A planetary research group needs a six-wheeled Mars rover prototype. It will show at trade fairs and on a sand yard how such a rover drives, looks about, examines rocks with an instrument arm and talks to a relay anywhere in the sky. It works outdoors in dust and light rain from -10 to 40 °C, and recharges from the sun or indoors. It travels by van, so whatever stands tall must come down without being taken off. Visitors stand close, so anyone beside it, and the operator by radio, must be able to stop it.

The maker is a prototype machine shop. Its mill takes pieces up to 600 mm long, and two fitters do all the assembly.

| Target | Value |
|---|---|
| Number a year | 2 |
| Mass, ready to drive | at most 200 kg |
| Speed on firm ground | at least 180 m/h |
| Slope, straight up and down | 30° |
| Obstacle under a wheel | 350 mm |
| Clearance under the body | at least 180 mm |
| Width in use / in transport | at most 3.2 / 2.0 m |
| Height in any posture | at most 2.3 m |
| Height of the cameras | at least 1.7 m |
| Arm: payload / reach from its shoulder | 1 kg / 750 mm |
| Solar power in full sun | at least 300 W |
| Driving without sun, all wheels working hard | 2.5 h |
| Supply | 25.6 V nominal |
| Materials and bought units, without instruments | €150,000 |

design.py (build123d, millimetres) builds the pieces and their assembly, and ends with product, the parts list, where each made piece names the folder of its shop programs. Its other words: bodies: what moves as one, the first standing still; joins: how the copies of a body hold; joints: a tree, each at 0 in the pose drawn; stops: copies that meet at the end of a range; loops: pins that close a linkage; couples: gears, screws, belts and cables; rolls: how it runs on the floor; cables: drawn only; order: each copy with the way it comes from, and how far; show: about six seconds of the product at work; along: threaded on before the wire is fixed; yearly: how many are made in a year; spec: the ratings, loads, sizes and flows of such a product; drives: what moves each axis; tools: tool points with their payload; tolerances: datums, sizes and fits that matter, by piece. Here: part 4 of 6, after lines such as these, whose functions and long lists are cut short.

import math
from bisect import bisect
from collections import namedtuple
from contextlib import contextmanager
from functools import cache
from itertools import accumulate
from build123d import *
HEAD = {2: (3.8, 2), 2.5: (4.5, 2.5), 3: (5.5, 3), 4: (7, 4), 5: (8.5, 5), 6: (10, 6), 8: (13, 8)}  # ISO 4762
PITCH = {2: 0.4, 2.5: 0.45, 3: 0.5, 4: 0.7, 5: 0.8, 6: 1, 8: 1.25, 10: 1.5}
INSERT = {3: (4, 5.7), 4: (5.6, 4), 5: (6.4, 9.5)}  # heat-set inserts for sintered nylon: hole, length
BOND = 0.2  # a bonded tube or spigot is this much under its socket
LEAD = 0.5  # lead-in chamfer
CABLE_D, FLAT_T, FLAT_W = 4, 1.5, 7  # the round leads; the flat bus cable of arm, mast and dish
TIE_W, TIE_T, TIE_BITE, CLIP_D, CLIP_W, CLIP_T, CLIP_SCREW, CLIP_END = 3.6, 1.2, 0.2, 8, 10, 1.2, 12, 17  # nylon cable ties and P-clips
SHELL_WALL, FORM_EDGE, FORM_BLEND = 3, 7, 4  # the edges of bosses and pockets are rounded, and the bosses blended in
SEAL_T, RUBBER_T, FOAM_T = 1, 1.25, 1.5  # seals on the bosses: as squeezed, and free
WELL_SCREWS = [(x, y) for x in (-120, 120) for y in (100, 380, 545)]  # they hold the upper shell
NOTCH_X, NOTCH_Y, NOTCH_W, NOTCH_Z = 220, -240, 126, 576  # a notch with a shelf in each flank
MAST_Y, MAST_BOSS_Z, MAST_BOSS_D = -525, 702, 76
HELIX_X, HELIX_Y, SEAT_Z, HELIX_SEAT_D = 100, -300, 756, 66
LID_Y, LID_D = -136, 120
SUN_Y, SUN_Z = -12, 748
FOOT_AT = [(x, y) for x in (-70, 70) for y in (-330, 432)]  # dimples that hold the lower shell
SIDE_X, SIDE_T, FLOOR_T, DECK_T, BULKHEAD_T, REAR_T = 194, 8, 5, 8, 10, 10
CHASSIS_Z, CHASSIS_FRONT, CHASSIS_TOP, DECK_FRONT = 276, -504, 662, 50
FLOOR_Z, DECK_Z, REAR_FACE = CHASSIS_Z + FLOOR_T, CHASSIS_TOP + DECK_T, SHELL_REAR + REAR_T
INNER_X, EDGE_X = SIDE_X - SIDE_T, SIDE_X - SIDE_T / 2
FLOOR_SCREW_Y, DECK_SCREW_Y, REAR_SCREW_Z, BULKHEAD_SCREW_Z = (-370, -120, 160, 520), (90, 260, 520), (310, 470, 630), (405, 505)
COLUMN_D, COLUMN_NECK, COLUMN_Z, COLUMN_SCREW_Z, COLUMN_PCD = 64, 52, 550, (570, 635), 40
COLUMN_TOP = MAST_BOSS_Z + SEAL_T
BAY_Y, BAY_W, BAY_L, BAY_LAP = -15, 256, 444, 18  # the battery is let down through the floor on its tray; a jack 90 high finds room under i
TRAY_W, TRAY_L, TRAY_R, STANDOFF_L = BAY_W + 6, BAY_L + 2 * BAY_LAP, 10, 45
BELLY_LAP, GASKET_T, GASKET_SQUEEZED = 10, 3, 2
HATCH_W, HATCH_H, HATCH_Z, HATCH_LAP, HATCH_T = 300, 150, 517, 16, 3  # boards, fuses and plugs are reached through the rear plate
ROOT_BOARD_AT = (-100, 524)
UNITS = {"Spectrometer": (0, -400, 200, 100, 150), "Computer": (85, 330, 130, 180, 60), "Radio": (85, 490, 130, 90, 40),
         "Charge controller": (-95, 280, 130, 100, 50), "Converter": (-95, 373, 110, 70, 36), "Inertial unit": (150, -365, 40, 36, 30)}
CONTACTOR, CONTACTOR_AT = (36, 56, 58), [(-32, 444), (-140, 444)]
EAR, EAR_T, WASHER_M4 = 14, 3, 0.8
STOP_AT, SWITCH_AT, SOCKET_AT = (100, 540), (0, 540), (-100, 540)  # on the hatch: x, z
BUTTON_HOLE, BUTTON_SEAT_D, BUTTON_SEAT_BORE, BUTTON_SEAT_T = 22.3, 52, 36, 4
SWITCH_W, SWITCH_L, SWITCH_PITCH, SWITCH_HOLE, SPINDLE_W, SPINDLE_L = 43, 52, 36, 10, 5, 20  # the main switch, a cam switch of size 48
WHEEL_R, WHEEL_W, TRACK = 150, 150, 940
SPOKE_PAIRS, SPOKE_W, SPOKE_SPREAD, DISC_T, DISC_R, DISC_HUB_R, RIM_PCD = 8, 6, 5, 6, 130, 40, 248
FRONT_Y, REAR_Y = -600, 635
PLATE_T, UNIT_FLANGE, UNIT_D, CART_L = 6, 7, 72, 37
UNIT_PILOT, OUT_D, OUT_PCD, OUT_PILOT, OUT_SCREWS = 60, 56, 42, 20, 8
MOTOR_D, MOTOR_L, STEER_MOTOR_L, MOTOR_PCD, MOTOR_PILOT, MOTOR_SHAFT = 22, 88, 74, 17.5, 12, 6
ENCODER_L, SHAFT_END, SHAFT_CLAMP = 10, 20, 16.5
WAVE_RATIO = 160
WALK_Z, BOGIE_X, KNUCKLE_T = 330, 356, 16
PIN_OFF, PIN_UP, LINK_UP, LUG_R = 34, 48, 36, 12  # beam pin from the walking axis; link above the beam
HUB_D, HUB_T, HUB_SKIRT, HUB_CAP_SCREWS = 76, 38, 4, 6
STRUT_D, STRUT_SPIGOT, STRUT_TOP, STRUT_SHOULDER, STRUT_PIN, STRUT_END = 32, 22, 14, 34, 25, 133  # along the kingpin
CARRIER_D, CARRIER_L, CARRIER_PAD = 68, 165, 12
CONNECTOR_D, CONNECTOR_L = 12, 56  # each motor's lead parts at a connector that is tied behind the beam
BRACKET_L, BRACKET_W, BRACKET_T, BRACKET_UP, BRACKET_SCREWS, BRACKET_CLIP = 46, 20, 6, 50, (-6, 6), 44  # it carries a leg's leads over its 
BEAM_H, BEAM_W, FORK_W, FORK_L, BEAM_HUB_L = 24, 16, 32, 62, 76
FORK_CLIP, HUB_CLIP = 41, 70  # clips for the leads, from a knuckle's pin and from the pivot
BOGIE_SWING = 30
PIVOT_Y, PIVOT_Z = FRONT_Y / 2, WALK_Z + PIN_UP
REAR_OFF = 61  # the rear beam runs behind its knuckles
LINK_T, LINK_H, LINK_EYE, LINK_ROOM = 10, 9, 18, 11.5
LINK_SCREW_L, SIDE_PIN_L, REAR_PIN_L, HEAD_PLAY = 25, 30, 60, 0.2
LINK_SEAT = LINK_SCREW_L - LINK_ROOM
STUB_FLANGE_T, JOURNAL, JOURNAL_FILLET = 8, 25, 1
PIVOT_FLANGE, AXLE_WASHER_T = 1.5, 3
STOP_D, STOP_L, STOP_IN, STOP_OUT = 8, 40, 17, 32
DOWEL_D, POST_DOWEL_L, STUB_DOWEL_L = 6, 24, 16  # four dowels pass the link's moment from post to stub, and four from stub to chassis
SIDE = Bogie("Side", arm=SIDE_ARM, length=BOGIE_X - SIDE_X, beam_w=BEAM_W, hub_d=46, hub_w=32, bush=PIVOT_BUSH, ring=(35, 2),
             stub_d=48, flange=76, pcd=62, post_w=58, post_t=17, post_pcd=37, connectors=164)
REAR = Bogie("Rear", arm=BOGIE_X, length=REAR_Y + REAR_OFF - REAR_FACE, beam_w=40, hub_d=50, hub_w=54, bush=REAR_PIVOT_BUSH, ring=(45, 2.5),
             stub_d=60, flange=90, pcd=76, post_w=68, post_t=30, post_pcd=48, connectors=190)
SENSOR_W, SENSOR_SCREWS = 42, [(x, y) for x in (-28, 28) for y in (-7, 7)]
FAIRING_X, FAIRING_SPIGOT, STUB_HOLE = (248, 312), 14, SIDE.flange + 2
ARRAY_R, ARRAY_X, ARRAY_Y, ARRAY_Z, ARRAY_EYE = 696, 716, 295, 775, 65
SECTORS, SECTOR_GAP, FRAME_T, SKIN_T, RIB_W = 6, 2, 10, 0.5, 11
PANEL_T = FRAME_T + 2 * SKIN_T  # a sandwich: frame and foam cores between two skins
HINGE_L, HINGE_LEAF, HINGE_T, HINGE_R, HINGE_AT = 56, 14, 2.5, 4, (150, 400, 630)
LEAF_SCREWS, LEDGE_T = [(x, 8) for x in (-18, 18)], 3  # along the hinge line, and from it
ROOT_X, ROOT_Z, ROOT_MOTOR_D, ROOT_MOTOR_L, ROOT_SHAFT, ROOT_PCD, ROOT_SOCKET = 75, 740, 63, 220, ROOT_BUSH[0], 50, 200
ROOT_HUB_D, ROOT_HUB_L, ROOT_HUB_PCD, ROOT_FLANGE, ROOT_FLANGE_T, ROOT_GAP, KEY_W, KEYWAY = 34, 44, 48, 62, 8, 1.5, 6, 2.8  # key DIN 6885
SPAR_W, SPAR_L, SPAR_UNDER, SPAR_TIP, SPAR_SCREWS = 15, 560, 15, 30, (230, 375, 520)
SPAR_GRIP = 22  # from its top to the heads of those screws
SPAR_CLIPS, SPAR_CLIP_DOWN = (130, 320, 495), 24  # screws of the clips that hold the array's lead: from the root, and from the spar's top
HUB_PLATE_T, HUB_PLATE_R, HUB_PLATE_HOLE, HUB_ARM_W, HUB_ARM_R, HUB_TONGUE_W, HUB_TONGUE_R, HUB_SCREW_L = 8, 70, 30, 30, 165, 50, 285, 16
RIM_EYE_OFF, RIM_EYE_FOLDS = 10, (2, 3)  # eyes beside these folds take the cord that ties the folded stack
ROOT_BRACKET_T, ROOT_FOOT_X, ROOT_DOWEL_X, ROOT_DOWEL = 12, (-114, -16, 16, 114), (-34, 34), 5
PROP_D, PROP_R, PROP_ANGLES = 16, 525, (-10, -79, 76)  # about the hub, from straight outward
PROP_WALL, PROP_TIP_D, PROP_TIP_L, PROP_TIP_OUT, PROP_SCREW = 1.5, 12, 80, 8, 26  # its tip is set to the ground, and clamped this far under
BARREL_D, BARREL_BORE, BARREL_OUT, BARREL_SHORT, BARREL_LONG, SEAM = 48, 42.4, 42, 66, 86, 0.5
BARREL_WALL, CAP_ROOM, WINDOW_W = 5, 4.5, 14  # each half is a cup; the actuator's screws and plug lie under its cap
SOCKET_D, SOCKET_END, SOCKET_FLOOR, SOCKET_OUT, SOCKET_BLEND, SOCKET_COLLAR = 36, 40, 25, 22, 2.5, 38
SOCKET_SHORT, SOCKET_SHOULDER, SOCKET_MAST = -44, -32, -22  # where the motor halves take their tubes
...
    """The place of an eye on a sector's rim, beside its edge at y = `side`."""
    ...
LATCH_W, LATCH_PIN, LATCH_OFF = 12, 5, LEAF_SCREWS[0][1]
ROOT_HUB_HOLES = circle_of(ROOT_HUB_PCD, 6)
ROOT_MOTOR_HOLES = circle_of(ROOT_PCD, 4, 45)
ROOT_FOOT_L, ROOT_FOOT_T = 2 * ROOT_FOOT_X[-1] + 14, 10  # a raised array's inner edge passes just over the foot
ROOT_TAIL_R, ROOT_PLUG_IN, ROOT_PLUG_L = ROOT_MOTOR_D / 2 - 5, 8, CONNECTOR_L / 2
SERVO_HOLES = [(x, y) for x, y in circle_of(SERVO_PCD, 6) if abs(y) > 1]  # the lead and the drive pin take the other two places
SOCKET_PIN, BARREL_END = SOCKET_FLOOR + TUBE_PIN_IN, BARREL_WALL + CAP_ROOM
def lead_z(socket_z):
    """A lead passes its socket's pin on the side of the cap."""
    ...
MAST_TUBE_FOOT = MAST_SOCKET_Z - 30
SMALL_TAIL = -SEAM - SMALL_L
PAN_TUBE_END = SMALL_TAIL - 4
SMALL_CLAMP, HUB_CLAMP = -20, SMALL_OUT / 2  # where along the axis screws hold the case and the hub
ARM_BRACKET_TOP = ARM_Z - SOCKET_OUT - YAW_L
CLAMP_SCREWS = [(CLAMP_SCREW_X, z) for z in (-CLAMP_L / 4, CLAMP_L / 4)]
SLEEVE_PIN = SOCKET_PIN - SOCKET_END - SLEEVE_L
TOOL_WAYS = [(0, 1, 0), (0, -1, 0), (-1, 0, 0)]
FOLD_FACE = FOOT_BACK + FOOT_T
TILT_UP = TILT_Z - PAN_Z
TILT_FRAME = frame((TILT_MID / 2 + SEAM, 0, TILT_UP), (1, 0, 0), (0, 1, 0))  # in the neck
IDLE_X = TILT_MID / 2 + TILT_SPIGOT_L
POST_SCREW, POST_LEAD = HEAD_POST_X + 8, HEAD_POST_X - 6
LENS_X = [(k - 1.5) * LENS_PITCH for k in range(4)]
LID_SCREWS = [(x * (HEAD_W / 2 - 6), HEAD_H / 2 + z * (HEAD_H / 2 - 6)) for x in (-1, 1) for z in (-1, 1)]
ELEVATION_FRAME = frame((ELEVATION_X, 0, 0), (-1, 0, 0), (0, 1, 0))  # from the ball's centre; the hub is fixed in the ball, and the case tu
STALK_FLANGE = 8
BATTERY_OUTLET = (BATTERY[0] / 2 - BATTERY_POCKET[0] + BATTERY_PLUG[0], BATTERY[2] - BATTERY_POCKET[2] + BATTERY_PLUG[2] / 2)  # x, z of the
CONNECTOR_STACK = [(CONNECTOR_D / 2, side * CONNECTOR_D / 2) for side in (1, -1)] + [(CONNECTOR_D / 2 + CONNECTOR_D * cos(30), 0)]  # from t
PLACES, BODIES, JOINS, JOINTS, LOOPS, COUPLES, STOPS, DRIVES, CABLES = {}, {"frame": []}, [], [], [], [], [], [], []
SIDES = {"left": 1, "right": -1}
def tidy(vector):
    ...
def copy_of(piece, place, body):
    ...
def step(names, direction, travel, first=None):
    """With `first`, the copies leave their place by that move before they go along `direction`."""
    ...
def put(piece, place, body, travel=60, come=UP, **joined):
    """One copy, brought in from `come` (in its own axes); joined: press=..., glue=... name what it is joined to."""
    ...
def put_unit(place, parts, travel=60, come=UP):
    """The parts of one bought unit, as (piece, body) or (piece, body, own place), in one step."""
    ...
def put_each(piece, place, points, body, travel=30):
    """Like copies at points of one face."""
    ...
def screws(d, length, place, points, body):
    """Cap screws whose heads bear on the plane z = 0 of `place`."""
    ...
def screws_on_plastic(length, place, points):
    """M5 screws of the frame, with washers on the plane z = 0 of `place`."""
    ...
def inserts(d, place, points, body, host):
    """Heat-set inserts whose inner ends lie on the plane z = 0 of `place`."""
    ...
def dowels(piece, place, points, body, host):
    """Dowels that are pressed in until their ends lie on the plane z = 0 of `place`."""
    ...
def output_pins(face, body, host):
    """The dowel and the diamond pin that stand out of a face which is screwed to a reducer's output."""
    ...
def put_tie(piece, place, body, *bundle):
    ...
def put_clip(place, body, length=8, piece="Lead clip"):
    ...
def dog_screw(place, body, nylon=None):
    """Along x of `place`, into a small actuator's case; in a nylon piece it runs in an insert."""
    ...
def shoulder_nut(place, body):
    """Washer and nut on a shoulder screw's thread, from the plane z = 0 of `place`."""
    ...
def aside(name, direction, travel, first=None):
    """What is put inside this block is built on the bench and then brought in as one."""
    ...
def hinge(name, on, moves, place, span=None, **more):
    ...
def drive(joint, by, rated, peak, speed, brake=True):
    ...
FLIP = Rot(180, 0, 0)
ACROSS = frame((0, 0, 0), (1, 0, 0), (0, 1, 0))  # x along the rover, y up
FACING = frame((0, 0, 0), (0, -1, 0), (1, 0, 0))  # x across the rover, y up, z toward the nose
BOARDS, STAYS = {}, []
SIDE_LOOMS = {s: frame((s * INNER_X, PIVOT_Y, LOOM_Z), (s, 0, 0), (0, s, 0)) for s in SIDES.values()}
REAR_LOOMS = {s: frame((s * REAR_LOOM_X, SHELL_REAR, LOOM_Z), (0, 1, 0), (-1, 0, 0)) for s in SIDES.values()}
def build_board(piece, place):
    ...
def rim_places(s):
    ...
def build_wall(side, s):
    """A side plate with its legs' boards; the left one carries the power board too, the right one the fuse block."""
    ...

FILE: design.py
def build_chassis():
    floor = Pos(0, 0, CHASSIS_Z)
    put("Floor plate", floor, "frame")
    put_each("Arm post", floor * FLIP, [(x, -y) for x, y in ARM_POSTS], "frame")
    screws(8, 20, Pos(0, 0, FLOOR_Z), ARM_POSTS, "frame")
    for piece, (x, y, length, width, _) in FLOOR_UNITS:
        put(piece, Pos(x, y, FLOOR_Z), "frame")
        ears, points = Pos(x, y, FLOOR_Z + EAR_T), ear_points(length, width)
        if piece == "Contactor":  # its ears are of plastic
            put_each("Washer M4", ears, points, "frame")
            ears *= Pos(0, 0, WASHER_M4)
        screws(4, 8, ears, points, "frame")
    BOARDS["roots"] = build_board("Drive board", Pos(*ROOT_BOARD_AT, FLOOR_Z))
    for side, s in SIDES.items():
        with aside(f"{side} wall", UP, 60):
            build_wall(side, s)
        screws(4, 16, floor * FLIP, [(s * EDGE_X, -y) for y in FLOOR_SCREW_Y], "frame")
    put("Cross tube", Pos(0, PIVOT_Y, PIVOT_Z) * ACROSS, "frame", 330, (0, 1, 0))
    with aside("bulkhead", (0, -1, 0), 40):
        put("Bulkhead", Pos(0, BULKHEAD_Y, 0) * FACING, "frame")
        put("Mast column", Pos(0, MAST_Y, COLUMN_TOP), "frame", 30, (0, -1, 0))
        screws(5, 20, frame((0, BULKHEAD_Y + BULKHEAD_T / 2, 0), (0, 1, 0), (-1, 0, 0)), COLUMN_SCREWS, "frame")
    for s in SIDES.values():
        screws(5, 20, frame((s * SIDE_X, BULKHEAD_Y, 0), (s, 0, 0), UP), [(z, 0) for z in BULKHEAD_SCREW_Z], "frame")
    rear = Pos(0, REAR_FACE, 0) * FACING
    plate = put("Rear plate", rear, "frame", 60, DOWN)
    screws(4, 20, rear * FLIP, [(s * EDGE_X, -z) for s in (-1, 1) for z in REAR_SCREW_Z], "frame")
    dowels("Stub dowel", rear * Pos(0, PIVOT_Z, STUB_DOWEL_L - STUB_FLANGE_T) * FLIP, dowel_ring(REAR.pcd), "frame", plate)
    for piece, place in (("Loom grommet", REAR_LOOMS[-1]), ("Sensor grommet", REAR_LOOMS[1]), ("Dish grommet", rear * Pos(0, STALK_Z - 8, REAR_T) * FLIP * Rot(0, 0, 90))):
        put(piece, place, "frame", 15, press=plate)
    with aside("deck", UP, 60):
        deck = put("Deck plate", Pos(0, 0, CHASSIS_TOP), "frame")
        dowels("Root dowel", Pos(0, 0, CHASSIS_TOP), ROOT_DOWELS, "frame", deck)
        for y in POST_AT:  # under the post aerials the collars point down
            put("Lead grommet", Pos(0, y, WELL_Z) * FLIP, "frame", 14, press=deck)
        put_each("Rest post", Pos(0, 0, DECK_Z), RESTS, "frame")
        screws(8, 20, Pos(0, 0, CHASSIS_TOP) * FLIP, [(x, -y) for x, y in RESTS], "frame")
    screws(4, 16, Pos(0, 0, DECK_Z), [(s * EDGE_X, y) for s in (-1, 1) for y in DECK_SCREW_Y], "frame")


def build_shells():
    with aside("lower shell", DOWN, 340):
        lower = put("Lower shell", Location(), "frame")
        put("Lower edge tape", Location(), "frame", 10, (0, 1, 0), glue=lower)
    JOINS.extend([lower, stay, "glue"] for stay in STAYS)
    screws_on_plastic(10, Pos(0, 0, CHASSIS_Z - SHELL_WALL) * FLIP, [(x, -y) for x, y in FOOT_AT])
    for k, s in enumerate(SIDES.values(), 1):
        put("Loom sleeve", SIDE_LOOMS[s], "frame", press=f"Side plate-{k}")
    put("Seam seal", Location(), "frame", 260, glue=lower)
    for at in ARM_POSTS:
        put("Post seal", Pos(*at, ARM_BRACKET_TOP), "frame", 20, DOWN, press=lower)
    put("Lead seal", frame((ARM_X, ARM_LEAD_Y, ARM_LEAD_Z), (0, 1, 0), (1, 0, 0)), "frame", 25, DOWN, press=lower)
    with aside("arm", DOWN, 120):
        put("Arm bracket", Pos(0, 0, ARM_BRACKET_TOP), "frame")
        build_arm()
    screws(8, 25, Pos(0, 0, ARM_BRACKET_TOP - ARM_BRACKET_T + HEAD[8][1]) * FLIP, [(x, -y) for x, y in ARM_POSTS], "frame")
    with aside("upper shell", UP, 260):
        shell = put("Upper shell", Location(), "frame")
        put("Upper edge tape", Location(), "frame", 10, (0, 1, 0), glue=shell)
        for end, place in [spot for s in SIDES.values() for spot in rim_places(s)]:
            put(f"{end} peg", place, "frame", 30, (-1, 0, 0), glue=shell)
        for piece, at in (("Helix aerial", (HELIX_X, HELIX_Y, SEAT_Z)), ("Helix aerial", (-HELIX_X, HELIX_Y, SEAT_Z)), ("Sun sensor", (0, SUN_Y, SUN_Z))):
            put("Aerial seal", Pos(*at), "frame", 10)
            put(piece, Pos(*at) * Pos(0, 0, SEAL_T), "frame", 20)
            put("Aerial washer", Pos(*at) * FLIP * Pos(0, 0, SHELL_WALL), "frame", 20)
            put("Aerial nut", Pos(*at) * FLIP * Pos(0, 0, SHELL_WALL + 3), "frame", 20)
        put("Deck lid", Pos(0, LID_Y, SEAT_Z + BOND / 2), "frame", 10, glue=shell)
        for name, place in BUTTONS.items():
            put(f"{name} stop seat", place, "frame", 20, glue=shell)
            put("Mushroom button", place, "frame")
            put("Button nut", place * FLIP * Pos(0, 0, BUTTON_SEAT_T), "frame")
        for s in SIDES.values():
            seat = frame((s * (NOTCH_X + 2), NOTCH_Y, NOTCH_Z + BOND / 2), UP, (s, 0, 0))
            shelf = put("Flank shelf", seat, "frame", 190, glue=shell)
            put("Shelf pad", seat * Pos(SHELF_X - NOTCH_X - 46, 0, SHELF_T), "frame", 10, glue=shelf)
    screws_on_plastic(12, Pos(0, 0, WELL_Z), WELL_SCREWS)
    for at in RESTS:
        put("Post seal", Pos(*at, ROOT_Z - SPAR_UNDER - POST_SEAL_L - 4), "frame", 25, press=shell)
    put("Deck seal", Pos(0, ARRAY_Y, DECK_Z), "frame", 10, glue="Deck plate-1")
    JOINS.extend([grommet, "Deck plate-1", "press"] for grommet in put_each("Lead grommet", Pos(0, 0, CHASSIS_TOP), DECK_LEADS[len(POST_AT):], "frame", 14))
    for y in POST_AT:
        put("Post aerial", Pos(0, y, WELL_Z), "frame")
        screws(4, 12, Pos(0, y, WELL_Z + 4), [(0, side * POST_SPAN / 2) for side in (-1, 1)], "frame")


# Motors turn at 8000 rpm. At the joint: rated and peak N m, degrees a second, brake. The wheel's 3.6 rpm are 202 m/h.
MOTORS = {"Walking motor": (60, 120, 8.6, True), "Steering motor": (24, 88, 10.3, False), "Drive motor": (27, 90, 21.4, True)}


def build_cartridge(joint, place, on, moves, span, motor):
    """The walking drive's reducer passes through its mount from behind, and its motor follows; the others' motors go in first."""
    rotor, through = f"{joint} rotor", motor == "Walking motor"
    reducer = [("Reducer housing", on), ("Reducer output", moves)]
    if through:
        _, output = put_unit(place, reducer, 40, DOWN)
    with aside(f"{joint} motor", way(place, 0, 0, -1 if through else 1), MOTOR_L + 10):
        put("Motor plate", place, on)
        case, shaft, *_ = put_unit(place, [(motor, on), (f"{motor} shaft", rotor), *[("Walking encoder", on)] * through], 30, DOWN)
        screws(2, 10, place * Pos(0, 0, PLATE_T - 2), MOTOR_HOLES, on)
        cam = put("Wave generator", place, rotor, 20)
        put("Set screw M3x5", place * frame((SHAFT_FLAT + 5, 0, SHAFT_CLAMP), (1, 0, 0)), rotor, 10)
    if not through:
        _, output = put_unit(place, reducer, 20)
    screws(4, 20, place * (FLIP if through else Pos(0, 0, UNIT_SEAT)), CART_HOLES, on)
    hinge(joint, on, moves, place * Pos(0, 0, CART_L - 7), span)
    hinge(rotor, on, rotor, place)
    COUPLES.append({"follows": rotor, "drive": joint, "ratio": -WAVE_RATIO, "between": [cam, output], "unit": True})
    drive(joint, (case, shaft), *MOTORS[motor])


LEGS = {}


def build_leg(name, s, y, kind, lugs):
    """Knuckle, walking drive, strut, steering drive, carrier, wheel drive and wheel; the knuckle's lugs point to y = `lugs`."""
    leg = LEGS[name] = Pos(0, y, 0) * Rot(0, 0, 90 - 90 * s)
    knuckle_body, strut_body, carrier_body, wheel_body = (f"{name} {link}" for link in ("knuckle", "strut", "carrier", "wheel"))
    face = -s if kind == "Side" else lugs
    place = frame((s * BOGIE_X, y, WALK_Z), (face, 0, 0), (0, face, 0))
    part = put(f"{kind} knuckle" if face == lugs else "Mirrored knuckle", place, knuckle_body)
    if kind == "Side":
        for turn in (Location(), FLIP):
            put("Knuckle bush", place * Pos(face * lugs * PIN_OFF, PIN_UP) * turn * Pos(0, 0, KNUCKLE_T / 2), knuckle_body, 10, press=part)
    build_cartridge(f"{name} walk", leg * WALK_FRAME, knuckle_body, strut_body, (-60, 60), "Walking motor")
    put_tie("Motor tie", leg * WALK_FRAME * Pos(0, 0, MOTOR_TIE), knuckle_body, DRIVES[-1]["by"][0])
    put("Lead bracket", bracket := leg * BRACKET_FRAME, knuckle_body, 10, (1, 0, 0))
    screws(3, 25, bracket * frame((-KNUCKLE_T, 0, 0), (-1, 0, 0), (0, 1, 0)), [(x, 0) for x in BRACKET_SCREWS], knuckle_body)
    put_clip(bracket * Pos(BRACKET_CLIP - CLIP_SCREW, 0, BRACKET_T / 2) * Rot(0, 0, 180), knuckle_body)
    kingpin, hub_place = leg * KINGPIN_FRAME, leg * HUB_FRAME
    with aside(f"{name} strut", way(hub_place), 20):
        strut = put("Strut", kingpin, strut_body)
        put_tie("Cable tie", kingpin * Pos(0, 0, TIE_Z), strut_body, strut)
        hub, = step([copy_of("Leg hub", hub_place, strut_body)], way(kingpin, 0, 0, -1), 30)
        put("Strut pin", frame(point(kingpin, 0, -25, STRUT_PIN), way(kingpin, 0, 1, 0)), strut_body, 60, press=[hub, strut])
        output_pins(hub_place, strut_body, hub)
    screws(5, 40, hub_place * Pos(0, 0, HUB_SCREW_SEAT), HUB_SCREWS, strut_body)
    put("Hub cap", cap := hub_place * Pos(0, 0, HUB_T), strut_body, 10)
    for seat in HUB_CAP_SEATS:
        screws(2, 6, cap * seat, [(0, 0)], strut_body)
    build_cartridge(f"{name} steer", kingpin * Pos(0, 0, STRUT_END), strut_body, carrier_body, (-90, 90), "Steering motor")
    put("Cable grip", frame(point(kingpin, 4 - STRUT_D / 2, 0, STRUT_LEAD), way(kingpin, -1, 0, 0)), strut_body, 10, press=strut)
    axle, pad = leg * WHEEL_FRAME, leg * WHEEL_FRAME * PAD_IN_CARRIER
    with aside(f"{name} carrier", way(pad), 20):
        carrier = put("Wheel carrier", axle, carrier_body)
        output_pins(pad, carrier_body, carrier)
    screws(5, 20, pad * Pos(0, 0, CARRIER_PAD), OUT_HOLES, carrier_body)
    build_cartridge(f"{name} wheel", axle, carrier_body, wheel_body, None, "Drive motor")
    face = axle * Pos(0, 0, CART_L)
    with aside(f"{name} wheel", way(axle), WHEEL_W + 10):
        put("Wheel drum", face * Pos(0, 0, -DISC_SEAT), wheel_body)
        put("Spoke disc", face, wheel_body, 10)
        screws(4, 12, face * Pos(0, 0, DISC_T), circle_of(RIM_PCD, SPOKE_PAIRS), wheel_body)
    screws(5, 14, face * Pos(0, 0, DISC_T), circle_of(OUT_PCD, OUT_SCREWS), wheel_body)


BOGIES = {}


def beam_clip(x, width):
    """The place of a clip on a beam's inner face."""
    return frame((x, CLIP_UP, -width / 2), DOWN, (0, 1, 0))


def connector_places(bogie, end):
    """A leg's three connectors; z runs toward the leg."""
    return [frame((end * (bogie.connectors - CONNECTOR_L / 2), up, -bogie.beam_w / 2 - out), (end, 0, 0)) for out, up in CONNECTOR_STACK]


def build_beam(place, bogie, body):
    """A beam with its bushes, and the clips and connectors for its legs' leads."""
    bar = put(f"{bogie.kind} beam", place, body)
    for piece, turn in (("Pivot bush", Location()), ("Pivot bush" if bogie is SIDE else "Rear pivot bush", FLIP)):
        put(piece, place * turn * Pos(0, 0, bogie.hub_w / 2), body, 20, press=bar)
    for end in (-1, 1):
        if bogie is SIDE:
            put_clip(clip := place * beam_clip(end * (bogie.arm - FORK_CLIP), FORK_W), body, 40)
            put("Nut M4", clip * FLIP * Pos(0, 0, FORK_W), body, 10)
        else:
            for turn in (Location(), FLIP):
                put("Rear knuckle bush", place * Pos(end * bogie.arm, 0) * turn * Pos(0, 0, bogie.beam_w / 2), body, 14, press=bar)
        put_clip(place * beam_clip(end * HUB_CLIP, bogie.beam_w), body, 10)
        pairs = [put("Lead connector", place * at, body, 10) for at in connector_places(bogie, end)]
        put_tie(f"{bogie.kind} beam tie", place * frame((end * bogie.connectors, 0, 0), (1, 0, 0), UP), body, bar, *pairs)
    return bar


def build_bogie(name, place, bogie, legs):
    """A beam and a link make two parallelograms, which keep the knuckles upright; legs: (name, side, y, the way its lugs point, its end of the beam)."""
    BOGIES[name] = (place, bogie, legs)
    beam_body, link_body, kind, arm, face, back = f"{name} beam", f"{name} link", bogie.kind, bogie.arm, link_face(bogie), post_back(bogie)
    inward, outward = Pos(0, 0, face + LINK_SCREW_L) * FLIP, Pos(0, 0, face - LINK_SEAT)  # seats of link screws, by the way their heads point
    stub = put(f"{kind} stub", place, "frame", 90)
    screws(6, 30 if bogie is SIDE else 18, place * Pos(0, 0, STUB_FLANGE_T - bogie.length), circle_of(bogie.pcd, 6), "frame")
    if bogie is SIDE:
        put("Stub fairing", place * Pos(0, 0, FAIRING_X[0] - BOGIE_X), "frame", 130, glue=[stub, "Lower shell-1"])
    dowels("Post dowel", place * Pos(0, 0, back - POST_DOWEL_L / 2), dowel_ring(bogie.post_pcd), "frame", stub)
    post = put("Link post" if bogie is SIDE else "Rear link post", place * Pos(0, 0, back), "frame", 95)
    screws(5, 20 if bogie is SIDE else 35, place * Pos(0, 0, face - 5), circle_of(bogie.post_pcd, 6), "frame")
    stops = put_each("Stop pin", place * Pos(0, 0, face - STOP_IN), STOP_PINS, "frame", 20)
    JOINS.extend([pin, post, "glue"] for pin in stops)
    put("Thrust washer" if bogie is SIDE else "Rear thrust washer", place * Pos(0, 0, face), "frame", 65)
    with aside(f"{name} bogie", way(place), 60):
        bar = build_beam(place, bogie, beam_body)
        for leg, s, y, lugs, end in legs:
            with aside(f"{leg} leg", way(place, end, 0, 0), 130):
                build_leg(leg, s, y, kind, lugs)
            if bogie is SIDE:
                put("Side pin", place * Pos(end * arm, 0, SIDE_SEAT - FORK_W / 2) * FLIP, beam_body, 50)
                shoulder_nut(place * Pos(end * arm, 0, FORK_W / 2), beam_body)
            else:
                put("Rear pin", place * Pos(end * arm, 0, FORK_BACK - REAR_SEAT - REAR_OFF), f"{leg} knuckle", 80)
            hinge(f"{leg} knuckle", beam_body, f"{leg} knuckle", place * Pos(end * arm, 0, 0))
            LOOPS.append({"between": [link_body, f"{leg} knuckle"], "at": tidy(point(place, end * arm, LINK_UP, face + LINK_ROOM / 2)), "axis": tidy(way(place))})
        with aside(f"{name} link", way(place, 0, 1, 0), 40):
            middle = place * Pos(0, LINK_UP, face + (LINK_ROOM + 1 - LINK_T) / 2)
            link = put(f"{kind} link", middle, link_body)
            for x in (-arm, 0, arm):
                put("Link bush", middle * Pos(x, 0) * FLIP, link_body, 12, press=link)
        for leg, s, y, lugs, end in legs:
            put("Link screw", place * Pos(end * arm, LINK_UP) * (inward if bogie is SIDE else outward), f"{leg} knuckle", 42)
            if bogie is SIDE:
                shoulder_nut(place * Pos(end * arm, LINK_UP, KNUCKLE_T / 2), f"{leg} knuckle")
    put("Link screw", place * Pos(0, LINK_UP) * outward, "frame", 42)
    if bogie is SIDE:
        shoulder_nut(place * Pos(0, LINK_UP, back) * FLIP, "frame")
    hub = place * Pos(0, 0, bogie.hub_w / 2)
    put("Axle washer", hub * Pos(0, 0, AXLE_END), "frame", 10)
    screw, = screws(8, 20, hub * Pos(0, 0, AXLE_END + AXLE_WASHER_T), [(0, 0)], "frame")
    put("Sensor magnet", hub * Pos(0, 0, MAGNET_Z), "frame", 10, glue=screw)
    put("Pivot sensor", hub, beam_body, 20)
    screws(3, 10, hub * Pos(0, 0, 3), SENSOR_SCREWS, beam_body)
    hinge(f"{name} bogie", "frame", beam_body, place, (-BOGIE_SWING, BOGIE_SWING), holds_by="load")
    hinge(f"{name} link", "frame", link_body, place * Pos(0, LINK_UP, face + LINK_ROOM / 2))
    STOPS.extend({"joint": f"{name} bogie", "at": at, "between": [bar, pin]} for at, pin in zip((BOGIE_SWING, -BOGIE_SWING), stops))


def build_running_gear():
    for side, s in SIDES.items():
        build_bogie(side, frame((s * BOGIE_X, PIVOT_Y, PIVOT_Z), (s, 0, 0), (0, s, 0)), SIDE, [(f"{side} front", s, FRONT_Y, 1, -s), (f"{side} middle", s, 0, -1, s)])
    build_bogie("rear", frame((0, REAR_Y + REAR_OFF, PIVOT_Z), (0, 1, 0), (-1, 0, 0)), REAR, [(f"{side} rear", s, REAR_Y, 1, -s) for side, s in SIDES.items()])


BARRELS, SEATS = {}, {}


def pin_tube(place, body, *joined):
    """A spring pin along y through the origin of `place`."""
    put("Tube pin", place * frame((0, -TUBE_PIN_L / 2, 0), (0, 1, 0)), body, 40, press=joined)


def close_cup(end, body, half, servo, cap):
    """Screws, plug and cap at a barrel's end, whose z points outward."""
    screws(4, 10, end * Pos(0, 0, -CAP_ROOM), SERVO_HOLES, body)
    put("Short plug", end * Pos(0, 0, -BARREL_END - PLUG_IN), body, 16, press=servo)
    put(cap, end, body, 10, press=half)


def build_barrel(joint, barrel, place, out, on, moves, span, tube=None):
    """A barrel joint whose motor half stands at `place` and whose output socket points along `out`; gives the output half and its place.

    With both caps off, two plugs pulled and eight screws out, the halves slide off the actuator; no bond is broken."""
    length, strong = (BARREL_LONG, True) if barrel == "Shoulder barrel" else (BARREL_SHORT, False)
    socket_z = {"Shoulder barrel": SOCKET_SHOULDER, "Short barrel": SOCKET_SHORT}.get(barrel, SOCKET_MAST)
    paint = "Black " if barrel in ("Yaw barrel", "Mast barrel") else ""
    output_half, cap = ((paint + piece).capitalize() for piece in ("output barrel", "barrel cap"))
    servo, turned_place = "Long servo" if strong else "Short servo", frame(point(place), way(place), out)
    if tube:
        half = put(barrel, place, on, 30, (-1, 0, 0), glue=tube)
        pin_tube(place * Pos(SOCKET_PIN, 0, socket_z), on, half, tube)
    else:
        half = put(barrel, place, on, 30)
        screws(4, 16, place * Pos(0, 0, 6 - YAW_L), circle_of(YAW_PCD, 4, 45), on)
    case, can = put_unit(place, [(servo, on), (f"{servo} shaft", moves, turned_place)], length)
    close_cup(place * Pos(0, 0, -length) * FLIP, on, half, case, cap)
    output = put(output_half, turned_place, moves, BARREL_OUT)
    close_cup(turned_place * Pos(0, 0, BARREL_OUT), moves, output, can, cap)
    hinge(joint, on, moves, place * Pos(0, 0, -SEAM - SERVO_RACE_W / 2), span)
    drive(joint, (case, can), *((30, 45, 5) if strong else (17, 25, 10)))
    BARRELS[joint] = ((place, -length, lead_z(socket_z) if tube else YAW_LEAD), (turned_place, BARREL_OUT, lead_z(SOCKET_OUT)))
    return output, turned_place


def build_tube(piece, barrel, place, body):
    """A tube bonded and pinned in an output half's socket; gives it and a place on that socket's axis, at the barrel's middle."""
    axis = frame(point(place, z=SOCKET_OUT), way(place, 1, 0, 0), way(place))
    tube = put(piece, axis * Pos(0, 0, SOCKET_FLOOR), body, 20, glue=barrel)
    pin_tube(axis * Pos(0, 0, SOCKET_PIN), body, barrel, tube)
    return tube, axis


def next_barrel(axis, distance, along, socket_z=SOCKET_SHORT):
    """The place of a motor half whose socket meets a tube's far end."""
    return frame(point(axis, z=distance), along, way(axis, 0, 0, -1)) * Pos(0, 0, -socket_z)


TAIL_PLUG, TIP_PLUG = Pos(0, 0, SMALL_TAIL + PLUG_IN) * FLIP, Pos(0, 0, SMALL_OUT - PLUG_IN)  # in a small actuator's two sockets


def build_small(joint, place, on, moves, span, speed, hub=None, nylon=None):
    """A small actuator clamped in the seat at `place`; a flat of its shaft faces +x of `hub`. For a turned seat it is plugged in first, on its lead's slack."""
    parts = [("Small servo", on), ("Small servo shaft", moves, hub or place)]
    if nylon:
        put("Short plug", place * TAIL_PLUG, on, 80, DOWN, glue=nylon)
        unit = put_unit(place, parts, 80)
    else:
        with aside(f"{joint} servo", way(place), 80):
            unit = put_unit(place, parts)
            put("Short plug", place * TAIL_PLUG, on, 10, press=unit[0])
    dog_screw(place, on, nylon)
    hinge(joint, on, moves, place * Pos(0, 0, -7), span)
    drive(joint, unit, 4, 6, speed, False)
    SEATS[joint] = place


def hub_screw(hub, body):
    screws(4, 8, frame(point(hub, HUB_FLATS / 2, 0, HUB_CLAMP), way(hub, 1, 0, 0)), [(0, 0)], body)


def bond_hub(hub, body, nylon):
    put("Short plug", hub * TIP_PLUG, body, 26, DOWN, glue=nylon)
    put("Small hub", hub * Rot(0, 0, -90), body, 20, DOWN, glue=nylon)


def put_with_hub(piece, place, hub, body, direction, travel):
    """A nylon piece, which has its plug and metal hub bonded in at `hub` on the bench."""
    with aside(f"{piece.lower()} with hub", direction, travel):
        nylon = put(piece, place, body)
        bond_hub(hub, body, nylon)
    return nylon


TOOL_POINT = []

def build_arm():
    ahead, down = (0, -cos(SHOULDER_DIP), -sin(SHOULDER_DIP)), (0, sin(SHOULDER_DIP), -cos(SHOULDER_DIP))
    forearm = tuple(Vector(ahead) * cos(ELBOW_BEND) + Vector(-1, 0, 0) * sin(ELBOW_BEND))
    half, place = build_barrel("shoulder yaw", "Yaw barrel", frame((ARM_X, ARM_Y, ARM_Z - SOCKET_OUT), UP, (0, 1, 0)), (0, -1, 0), "frame", "shoulder", (-90, 10))  # the nose stops it toward the left, where such a joint alone would go on to 90
    tube, axis = build_tube("Shoulder tube", half, place, "shoulder")
    gripped, halves = [half, "Shoulder barrel-1"], [axis * Pos(0, 0, SHOULDER_OFF / 2) * Rot(0, 0, turn) for turn in (0, 180)]
    half, place = build_barrel("shoulder pitch", "Shoulder barrel", next_barrel(axis, SHOULDER_OFF, (-1, 0, 0), SOCKET_SHOULDER), ahead, "shoulder", "upper arm", (SHOULDER_DIP - 60, SHOULDER_DIP + 60), tube)
    for seat in halves:
        put("Shoulder clamp", seat, "shoulder", 25, (0, 1, 0), clamp=gripped)
    for seat in halves:
        screws(4, 20, seat * frame((0, CLAMP_EAR, 0), (0, 1, 0), (1, 0, 0)), CLAMP_SCREWS, "shoulder")
    tube, axis = build_tube("Upper arm tube", half, place, "upper arm")
    half, place = build_barrel("elbow", "Short barrel", next_barrel(axis, UPPER_ARM, down), forearm, "upper arm", "forearm", (-150 - ELBOW_BEND, 150 - ELBOW_BEND), tube)
    tube, axis = build_tube("Forearm tube", half, place, "forearm")
    half, place = build_barrel("wrist", "Short barrel", next_barrel(axis, FOREARM, tuple(Vector(down).cross(Vector(forearm)) * -1)), down, "forearm", "wrist", (-90, 90), tube)
    seat = frame(point(place, SOCKET_END + SLEEVE_L, 0, SOCKET_OUT), down, way(place, 0, 0, -1))
    sleeve = put("Turret sleeve", seat, "wrist", 20, glue=half)
    for s in (-1, 1):
        put("Sleeve pin", seat * frame((0, s * (SOCKET_D / 2 - SLEEVE_PIN_L + LEAD), SLEEVE_PIN), (0, s, 0)), "wrist", 10, press=[half, sleeve])
    build_small("turret", seat, "wrist", "turret", (-170, 170), 10)
    turret = put_with_hub("Turret", seat, seat, "turret", way(seat), 45)
    hub_screw(seat, "turret")
    for along in TOOL_WAYS:
        mouth = seat * frame(tuple(Vector(along) * TOOL_REACH), along)
        tool = put("Tool head", mouth, "turret", 55, glue=turret)
    TOOL_POINT.append({"on": tool, "at": tidy(point(mouth, z=12)), "payload_kg": 1})


FOLD_FRAME = frame((FOLD_FACE, MAST_Y, FOLD_Z), (1, 0, 0), (0, 1, 0))
FOLD_SOCKET_Z = FOLD_Z - FOLD_D / 2 + PLUG_IN
PAN_FRAME = Pos(MAST_X + SOCKET_MAST - SOCKET_OUT, MAST_TUBE_Y, PAN_Z)
HEAD_FRAME = PAN_FRAME * Pos(0, 0, HEAD_Z - PAN_Z)


def build_mast():
    put("Mast seal", Pos(0, MAST_Y, MAST_BOSS_Z), "frame", 10)
    put("Mast foot", Pos(0, MAST_Y, COLUMN_TOP), "frame")
    screws(5, 16, Pos(0, MAST_Y, COLUMN_TOP + FOOT_T - 5), circle_of(COLUMN_PCD, 4, 45), "frame")
    with aside("fold servo", UP, 70, first=(FOLD_PIN_L + LEAD, 0, 0)):
        unit = put_unit(FOLD_FRAME, [("Fold servo", "frame"), ("Fold servo output", "lower mast")])
        put("Servo plug", Pos(FOLD_PLUG_X, MAST_Y, FOLD_SOCKET_Z) * FLIP, "frame", 20, press=unit[0])
        put("Servo plug", FOLD_FRAME * Pos(0, 0, FOLD_L + FOLD_PILOT_L - PLUG_IN), "lower mast", 20, press=unit[1])
    screws(4, 20, FOLD_FRAME * FLIP * Pos(0, 0, FOOT_T), circle_of(FOLD_PCD, 4, 45), "frame")
    crank = put("Mast crank", FOLD_FRAME * Pos(0, 0, FOLD_L), "lower mast", 20)
    screws(4, 20, FOLD_FRAME * Pos(0, 0, FOLD_L + CRANK_T), circle_of(FOLD_OUT_PCD, 4, 45), "lower mast")
    hinge("mast fold", "frame", "lower mast", FOLD_FRAME * Pos(0, 0, FOLD_L - 8), (-90, 0))
    drive("mast fold", unit, 40, 90, 3)  # fold and elbow stow together: alone, each meets the deck a few degrees before its end
    axis = Pos(MAST_X, MAST_TUBE_Y, MAST_TUBE_FOOT) * Rot(0, 0, 90)
    tube = put("Lower mast tube", axis, "lower mast", 35, glue=crank)
    pin_tube(axis * Pos(0, 0, TUBE_PIN_IN), "lower mast", crank, tube)
    half, place = build_barrel("mast elbow", "Mast barrel", next_barrel(axis, MAST_ELBOW_Z - MAST_TUBE_FOOT, (-1, 0, 0), SOCKET_MAST), UP, "lower mast", "upper mast", (-170, 0), tube)
    tube, axis = build_tube("Upper mast tube", half, place, "upper mast")
    sleeve = put("Pan sleeve", PAN_FRAME * Rot(0, 0, 90), "upper mast", 25, glue=tube)
    pin_tube(PAN_FRAME * Rot(0, 0, 90) * Pos(0, 0, PAN_TUBE_END - TUBE_PIN_IN), "upper mast", sleeve, tube)
    build_small("head pan", PAN_FRAME * Rot(0, 0, 90), "upper mast", "neck", (-175, 175), 10, PAN_FRAME * Rot(0, 0, -90))
    neck = put_with_hub("Neck", PAN_FRAME, PAN_FRAME * Rot(0, 0, -90), "neck", UP, 20)
    hub_screw(PAN_FRAME * Rot(0, 0, -90), "neck")
    tilt, idle = PAN_FRAME * TILT_FRAME, PAN_FRAME * frame((-IDLE_X, 0, TILT_UP), (-1, 0, 0), (0, 1, 0))
    build_small("head tilt", tilt, "neck", "head", (-60, 60), 10, nylon=neck)
    put("Tilt bush", idle * Pos(0, 0, -TILT_BUSH), "neck", 12, glue=neck)
    left = put_with_hub("Left tilt arm", PAN_FRAME * Pos(0, 0, TILT_UP), tilt, "head", way(tilt), 25)
    hub_screw(tilt, "head")
    with aside("right tilt arm", way(idle), 25):
        right = put("Right tilt arm", PAN_FRAME * Pos(0, 0, TILT_UP), "head")
        put("Tilt pin", idle * Pos(0, 0, -TILT_BUSH - LEAD), "head", 30, DOWN, glue=right)
    for arm, s in ((left, 1), (right, -1)):
        lamps = put_each("Lamp", PAN_FRAME * Pos(0, 11 - TILT_D / 2, TILT_UP) * FACING, [(s * x, 0) for x in LAMP_X], "head", 15)
        JOINS.extend([lamp, arm, "glue"] for lamp in lamps)
    with aside("head", UP, 20):
        box = put("Head box", HEAD_FRAME, "head")
        back = HEAD_FRAME * frame((0, HEAD_BACK, 0), (0, 1, 0), (-1, 0, 0))
        inserts(3, back * Pos(0, 0, -INSERT[3][1]), LID_SCREWS, "head", box)
        inserts(5, HEAD_FRAME * FLIP * Pos(0, 0, -INSERT[5][1]), [(side * POST_SCREW, 0) for side in (-1, 1)], "head", box)
        for x in LENS_X:
            mount = HEAD_FRAME * Pos(x, HEAD_FRONT, HEAD_H / 2) * FACING
            camera, _ = put_unit(mount, [("Camera", "head"), ("Camera glass", "head")], 35)
            screws(3, 8, mount * FLIP * Pos(0, 0, HEAD_WALL), [(side * CAMERA_PCD / 2, 0) for side in (-1, 1)], "head")
            put("Lens hood", mount * Pos(0, 0, LENS_L), "head", 20, glue=camera)
        with aside("head lid", (0, 1, 0), 25):
            lid = HEAD_FRAME * Pos(0, HEAD_BACK + LID_T, 0) * FACING
            middle, ears = lid * Pos(0, HEAD_H / 2), ear_points(*HEAD_SWITCH[:2])
            put("Head lid", lid, "head")
            put("Ethernet switch", middle * Pos(0, 0, LID_T), "head", 20)
            screws(4, 10, middle * FLIP, ears, "head")
            put_each("Nut M4", middle * Pos(0, 0, LID_T + EAR_T), ears, "head", 10)
        screws(3, 8, back * Pos(0, 0, LID_T), LID_SCREWS, "head")
    screws(5, 40, HEAD_FRAME * FLIP * Pos(0, 0, 30), [(side * POST_SCREW, 0) for side in (-1, 1)], "head")


BALL_FRAME = Pos(0, BALL_Y, BALL_Z)
NECK_FRAME = BALL_FRAME * Rot(-DISH_LEAN, 0, 0)
DISH_FRAME = NECK_FRAME * Pos(0, DISH_T / 2, DISH_OUT) * FACING


def build_dish():
    hub, case = BALL_FRAME * ELEVATION_FRAME, NECK_FRAME * ELEVATION_FRAME
    stalk = put_with_hub("Dish stalk", BALL_FRAME, hub, "frame", (0, 1, 0), 20)
    screws_on_plastic(16, frame((0, REAR_FACE + STALK_FLANGE, STALK_Z), (0, 1, 0), (-1, 0, 0)), STALK_SCREWS)
    neck = put("Dish neck", NECK_FRAME, "dish neck", 80)
    with aside("dish elevation servo", way(case, *DOWN), 90):
        unit = put_unit(case, [("Small servo shaft", "frame", hub), ("Small servo", "dish neck")])
        put("Short plug", case * TAIL_PLUG, "dish neck", 15, press=unit[1])
    dog_screw(case, "dish neck", neck)
    hub_screw(hub, "frame")
    put("Ball cap", BALL_FRAME * frame((BALL_FLAT, 0, 0), (1, 0, 0)), "frame", 10, press=stalk)
    hinge("dish elevation", "frame", "dish neck", hub * Pos(0, 0, -7), (-DISH_LEAN, 180 - DISH_LEAN))  # from the horizon ahead over the zenith to the horizon astern
    drive("dish elevation", unit, 4, 6, 5, False)
    seat = NECK_FRAME * Pos(0, 0, DISH_NECK_L) * Rot(0, 0, 90)
    build_small("dish azimuth", seat, "dish neck", "dish", (-170, 170), 5, nylon=neck)
    with aside("dish", way(seat), 20):
        pan = put("Dish pan", DISH_FRAME, "dish")
        saddle = put("Dish saddle", NECK_FRAME * Pos(0, 0, DISH_NECK_L), "dish", 20, DOWN, glue=pan)
        bond_hub(seat, "dish", saddle)
        put("Patch antenna", DISH_FRAME * Pos(0, 0, PAN_T), "dish", 40, glue=pan)
        # The radome lies on the rim, bonded by a 3 mm fillet of elastic polyurethane sealant inside it, as it grows more than the pan
        put("Radome", DISH_FRAME * Pos(0, 0, DISH_T - RADOME_T), "dish", 10, glue=pan)
    hub_screw(seat, "dish")


ROOT_FRAMES = {side: frame((s * ROOT_X, ARRAY_Y, ROOT_Z), (0, -1, 0), (s, 0, 0)) for side, s in SIDES.items()}
UNSCREWED = round(360 * (HUB_SCREW_L - HUB_PLATE_T) / PITCH[5])


def sector_frame(s, k):
    """Sector k of an array, counted from the inner one toward the nose and round."""
    return Pos(s * ARRAY_X, ARRAY_Y, ARRAY_Z) * Rot(0, 0, 90 + s * (90 + 2 * HALF_SECTOR * k))


def panel(side, k):
    return f"{side} array" if k == 0 else f"{side} sector {k}"


def build_sector(place, body):
    inside = place * Pos(0, 0, SKIN_T)
    under = put("Sector skin", inside * FLIP, body, 30, DOWN)  # each skin has its broken edge outward
    layer = [put("Sector frame", inside, body, 15, glue=under), put("Sector core", inside, body, 15, glue=under),
             put("Sector core", inside * Pos(0, 0, FRAME_T) * FLIP, body, 15, DOWN, glue=under)]
    skin = put("Sector skin", inside * Pos(0, 0, FRAME_T), body, 10, glue=layer)
    put("Cell field", place * Pos(0, 0, PANEL_T), body, 10, glue=skin)
    return under


def build_split(side, s):
    """Under the open edge, two ledges carry the last sector and a turn latch keeps it from lifting."""
    inner, last = panel(side, 0), panel(side, SECTORS - 1)
    *ledges, latch = (sector_frame(s, 0) * Rot(0, 0, -s * HALF_SECTOR) * FLIP * Pos(r, 0, 0) * Rot(0, 0, 90 + 90 * s) for r in HINGE_AT)
    for ledge in ledges:
        put("Split ledge", ledge, inner, 10)
        screws(3, 8, ledge * Pos(0, 0, LEDGE_T), LEAF_SCREWS, inner)
    put("Latch keeper", latch * Pos(0, LATCH_OFF), inner, 10)
    put_each("Leaf screw", latch * Pos(0, 0, HINGE_T), LEAF_SCREWS, inner, 12)
    pair = put_unit(latch * Pos(0, -LATCH_OFF), [("Latch base", last), ("Latch tongue", f"{side} latch")], 10)
    put_each("Leaf screw", latch * Pos(0, 0, HINGE_T), [(x, -y) for x, y in LEAF_SCREWS], last, 12)
    hinge(f"{side} latch", last, f"{side} latch", latch * Pos(0, -LATCH_OFF, HINGE_T), (0, 90), holds_by=list(pair))


def build_panels(side, s):
    """Six sectors that are folded by hand like a concertina: their hinges lie on top and underneath by turns.

    With the root level, the latch is opened, and each sector's screw comes out as its turn comes. Fold 5 is shut. Fold 3 is set upright, fold 4 is shut, and fold 3 is laid over.
    Folds 1 and 2 follow in the same way, with the stack tied by its eyes and carried in the hands. Folds 1 and 3 close fully only once the next one is shut."""
    plate, *latch = (f"{piece}-{list(SIDES).index(side) + 1}" for piece in ("Hub plate", "Latch tongue", "Latch keeper"))
    for k in range(SECTORS):
        place, body, top = sector_frame(s, k), panel(side, k), k % 2
        under = build_sector(place, body)
        for edge in [-s] * (k in RIM_EYE_FOLDS) + [s] * (k + 1 in RIM_EYE_FOLDS):
            put("Rim eye", place * Pos(0, 0, SKIN_T) * rim_eye(edge), body, 10)
        if k == 0:
            continue
        line = place * Rot(0, 0, -s * HALF_SECTOR) * (Pos(0, 0, PANEL_T) if top else FLIP)
        owners = [panel(side, j) for j in (k, k - 1)[::s if top else -s]]  # the sectors under the leaves at +y and -y
        for r in HINGE_AT:
            leaves = put_unit(line * Pos(r, 0, 0), list(zip(("Hinge outer leaf", "Hinge inner leaf"), owners)), 10)
            for owner, across in zip(owners, (1, -1)):
                put_each("Leaf screw", line * Pos(r, 0, HINGE_T), [(x, across * y) for x, y in LEAF_SCREWS], owner, 12)
        axis = frame(point(line, HINGE_AT[1], 0, HINGE_R), way(line, 1 if owners[0] == body else -1, 0, 0))
        freed = {f"{side} screw {j}": UNSCREWED for j in range(k - 1 + top, HUB_ARMS)}
        shut = {f"{side} fold {j}": 180 for j in range(SECTORS - 1, k + top, -1)}
        upright = {} if top else {f"{side} fold {k - 1}": 90}
        hinge(f"{side} fold {k}", panel(side, k - 1), body, axis, (0, 180), holds_by=[under, plate] if k < HUB_ARMS else latch, after={f"{side} latch": 90, **freed, **shut, **upright})
    build_split(side, s)


def build_hub_plate(side, s):
    """A screw through each arm draws its sector down."""
    step([copy_of("Hub plate", sector_frame(s, 0) * (Pos(0, 0, -HUB_PLATE_T) if s > 0 else FLIP), panel(side, 0))], DOWN, 15)
    for k in range(1, HUB_ARMS):
        name, seat = f"{side} screw {k}", sector_frame(s, k) * Pos(*SPAR_HOLES[2], -HUB_PLATE_T) * FLIP
        screws(5, HUB_SCREW_L, seat, [(0, 0)], name)
        JOINTS.append({"name": name, "type": "screw", "on": panel(side, k), "moves": name, "at": tidy(point(seat, z=-HUB_PLATE_T - FRAME_T / 2)), "axis": tidy(way(seat)),
                       "pitch": PITCH[5], "range": [0, UNSCREWED], "comes_out": True})


def build_root(side, place, rest):
    s, body, face = SIDES[side], f"{side} array", place * Pos(0, 0, ROOT_FACE)
    case = frame(point(face), way(face), (1, 0, 0))
    unit = put_unit(face, [("Root motor", "frame", case), ("Root motor shaft", body)], 80, DOWN)
    screws(5, 16, face * Pos(0, 0, ROOT_BRACKET_T - 5.5), ROOT_MOTOR_HOLES, "frame")
    put("Root plug", case * frame((0, ROOT_PLUG_IN - ROOT_TAIL_R, -ROOT_SOCKET), (0, -1, 0)), "frame", 15, press=unit[0])
    upright = frame(point(place), (0, -s, 0), (s, 0, 0))
    with aside(f"{side} spar", way(place), 65):
        spar = put("Root spar", upright, body)
        put("Root hub", place, body, 35, DOWN)
        screws(6, 20, place * Pos(0, 0, -SPAR_W / 2 - ROOT_FLANGE_T) * FLIP, ROOT_HUB_HOLES, body)
        for x in SPAR_CLIPS:
            put_clip(frame((s * (ROOT_X + x), ARRAY_Y + SPAR_W / 2, ARRAY_Z - SPAR_CLIP_DOWN), (0, 1, 0), DOWN), body, 10, "Spar clip")
    hinge(f"{side} root", "frame", body, upright, (0, 90))
    drive(f"{side} root", unit, 100, 110, 2)
    STOPS.append({"joint": f"{side} root", "at": 0, "between": [spar, rest]})


def build_arrays():
    with aside("root drives", UP, 60):
        put("Root motor bracket", Pos(0, ROOT_BRACKET_Y[1], ROOT_Z) * FACING, "frame")
        for k, (side, place) in enumerate(ROOT_FRAMES.items(), 1):
            build_root(side, place, f"Rest post-{k}")
        with aside("root bearings", (0, -1, 0), 20):
            bracket = put("Root bearing bracket", Pos(0, ROOT_BRACKET_Y[0], ROOT_Z) * FACING, "frame")
            for place in ROOT_FRAMES.values():
                put("Root bush", place * Pos(0, 0, ROOT_HUB_L / 2 + ROOT_GAP) * FLIP, "frame", 15, press=bracket)
    screws(6, 18, Pos(0, 0, DECK_Z + ROOT_FOOT_T), ROOT_FEET, "frame")
    for side, s in SIDES.items():
        with aside(f"{side} array", UP, 30):
            build_panels(side, s)
            build_hub_plate(side, s)
        screws(5, 30, frame((s * ROOT_X, ARRAY_Y, ARRAY_Z - SPAR_GRIP), DOWN, (s, 0, 0)), [(x, 0) for x in SPAR_SCREWS], f"{side} array")
        for k, angle in enumerate(PROP_ANGLES, 1):
            out = (s * cos(angle), sin(angle), 0)
            place = frame(tuple(Vector(s * ARRAY_X, ARRAY_Y, 0) + Vector(out) * PROP_R), UP, out)
            with aside(body := f"{side} prop {k}", out, 200):
                put("Prop", pole := place * Rot(0, 0, -90), body)
                wall = PROP_WALL - PROP_D / 2
                put("Prop tip", pole * Pos(0, wall + PROP_TIP_D / 2, ARRAY_Z - PROP_TIP_L), body, PROP_TIP_L)
                screws(3, 14, pole * frame((0, wall + PROP_TIP_D + 14, ARRAY_Z - PROP_SCREW), (0, 1, 0)), [(0, 0)], body)
            JOINTS.append({"name": f"{side} prop {k}", "type": "slide", "on": "frame", "moves": f"{side} prop {k}", "at": tidy(point(place, z=ARRAY_Z)), "axis": tidy(out), "range": [0, 300], "loose": True})


BATTERY_FRAME = Pos(0, BAY_Y, CHASSIS_Z) * Rot(0, 0, 90)
HATCH_FACE = REAR_FACE + GASKET_SQUEEZED + HATCH_T


def build_hatches():
    """Battery and rear hatch go in last, as they come out of the finished rover."""
    under = Pos(0, BAY_Y, CHASSIS_Z - FLOOR_T)
    with aside("battery", DOWN, 180):
        put("Battery tray", under, "frame")
        put_unit(BATTERY_FRAME, [("Battery", "frame"), ("Battery plug", "frame")])
        screws(4, 8, Pos(0, BAY_Y, CHASSIS_Z + EAR_T), BATTERY_SCREWS, "frame")
    put_each("Tray standoff", under * FLIP, TRAY_SCREWS, "frame", 15)
    belly = under * Pos(0, 0, -STANDOFF_L - SHELL_WALL)
    with aside("belly cover", DOWN, 10):
        cover = put("Belly cover", belly, "frame")
        put("Belly gasket", belly * Pos(0, 0, SHELL_WALL), "frame", 10, glue=cover)
    screws_on_plastic(12, belly * FLIP, TRAY_SCREWS)
    hatch = Pos(0, HATCH_FACE, 0) * FACING
    with aside("rear hatch", (0, 1, 0), 60):
        lid = put("Rear hatch", hatch, "frame")
        put("Hatch gasket", hatch * Pos(0, 0, HATCH_T), "frame", 10, glue=lid)
        for piece, at, nut in (("Mushroom button", STOP_AT, "Button nut"), ("Charge socket", SOCKET_AT, "Socket nut")):
            put(piece, hatch * Pos(*at) * FLIP, "frame")
            put(nut, hatch * Pos(*at, HATCH_T), "frame")
        seat = hatch * Pos(*SWITCH_AT) * FLIP
        switch = put("Main switch", seat * Pos(0, 0, -HATCH_T), "frame", 25, DOWN)
        screws(4, 10, seat, SWITCH_SCREWS, "frame")
        put("Switch knob", seat, "frame", 20, press=switch)
    screws(4, 12, hatch * FLIP, [(x, -z) for x, z in HATCH_SCREWS], "frame")


build_chassis()
build_shells()
build_running_gear()
build_mast()
build_dish()
build_arrays()
build_hatches()


# ======================================================================== cables
LEAD_BLACK, LEAD_RED, LEAD_OLIVE, LEAD_WHITE = "black rubber", "#a02818 rubber", "#4c4c22 rubber", "#e2d8b6 rubber"
MOTOR_PADS, INLET_PAD, SENSOR_PAD = [(x, -34) for x in (-30, 0, 30)], (-30, 34), (30, 34)  # sockets of a drive board
OUTLET_PADS, FEED_PADS, BUS_PAD = [(x, y) for y in (-36, 36) for x in (-38, -19, 0, 19, 38)], [(-53, y) for y in (5, -5)], (53, 0)  # and of the power board
FUSE_PADS, RETURN_PADS = ([(x, y) for x in (-30, -10, 10, 30)] for y in (20, -20))  # the fuse block's inlet and three outlets, and its negative bar


def cable(d, finish, *route, bend=70):
    """A cable along a line of corners, which are rounded; a link's name among them holds the corners after it."""
    corners, body = [], "frame"
    for item in route:
        if isinstance(item, str):
            body = item
        else:
            corners.append((body, Vector(item)))
    runs = [b - a for (_, a), (_, b) in zip(corners, corners[1:])]
    room = [run.length / (1 if k in (0, len(runs) - 1) else 2) for k, run in enumerate(runs)]
    stops = [(*corners[0], runs[0])]
    for k, (body, at) in enumerate(corners[1:-1]):
        reach = min(room[k], room[k + 1], bend)
        stops += [(body, at - runs[k].normalized() * reach, runs[k]), (body, at + runs[k + 1].normalized() * reach, runs[k + 1])]
    stops.append((*corners[-1], runs[-1]))
    kept = [stop for k, stop in enumerate(stops) if k == 0 or (stop[1] - stops[k - 1][1]).length > 0.01]
    CABLES.append({"d": d, "finish": finish, "through": [[body, tidy(at), tidy(run.normalized())] for body, at, run in kept]})


def flat_cable(*route):
    cable(FLAT_T, LEAD_BLACK, *route, bend=5)


def socket(board, pad, rise=45):
    """The last two corners of a cable that ends on a board."""
    return point(BOARDS[board], *pad, rise), point(BOARDS[board], *pad)


def terminal(unit, x=0, y=0, z=400):
    """The last two corners of a cable that comes down from the height z on to a unit."""
    at = UNITS[unit] if unit in UNITS else CONTACTOR_AT[unit] + CONTACTOR
    return (at[0] + x, at[1] + y, z), (at[0] + x, at[1] + y, at[4] + FLOOR_Z)


def behind_hatch(at, x, depth, z=0):
    """The first two corners of a cable from the back of a switch or socket."""
    return [(at[0] + x, HATCH_FACE - depth - more, at[1] + z) for more in (0, 60)]


def behind_button(name, k, y):
    """The same for the k-th contact of a stop button on the upper shell."""
    return [point(BUTTONS[name], 10 * k - 5, y, -48 - more) for more in (0, 60)]


def pole(k, z):
    """The same for the main switch's k-th contact, whose inlet lies above its outlet."""
    return behind_hatch(SWITCH_AT, 10 * k - 15, HATCH_T + SWITCH_L, z)


def from_battery(x):
    """The first corners of a cable from the battery's plug, with the loop that lets the tray come down."""
    (out, z), clear = BATTERY_OUTLET, BAY_L / 2 + 20
    return [point(BATTERY_FRAME, *at) for at in ((out, -x, z), (clear, -x, z), (clear, -x, z + 220), (clear + 140, 40 - x, z + 220))]
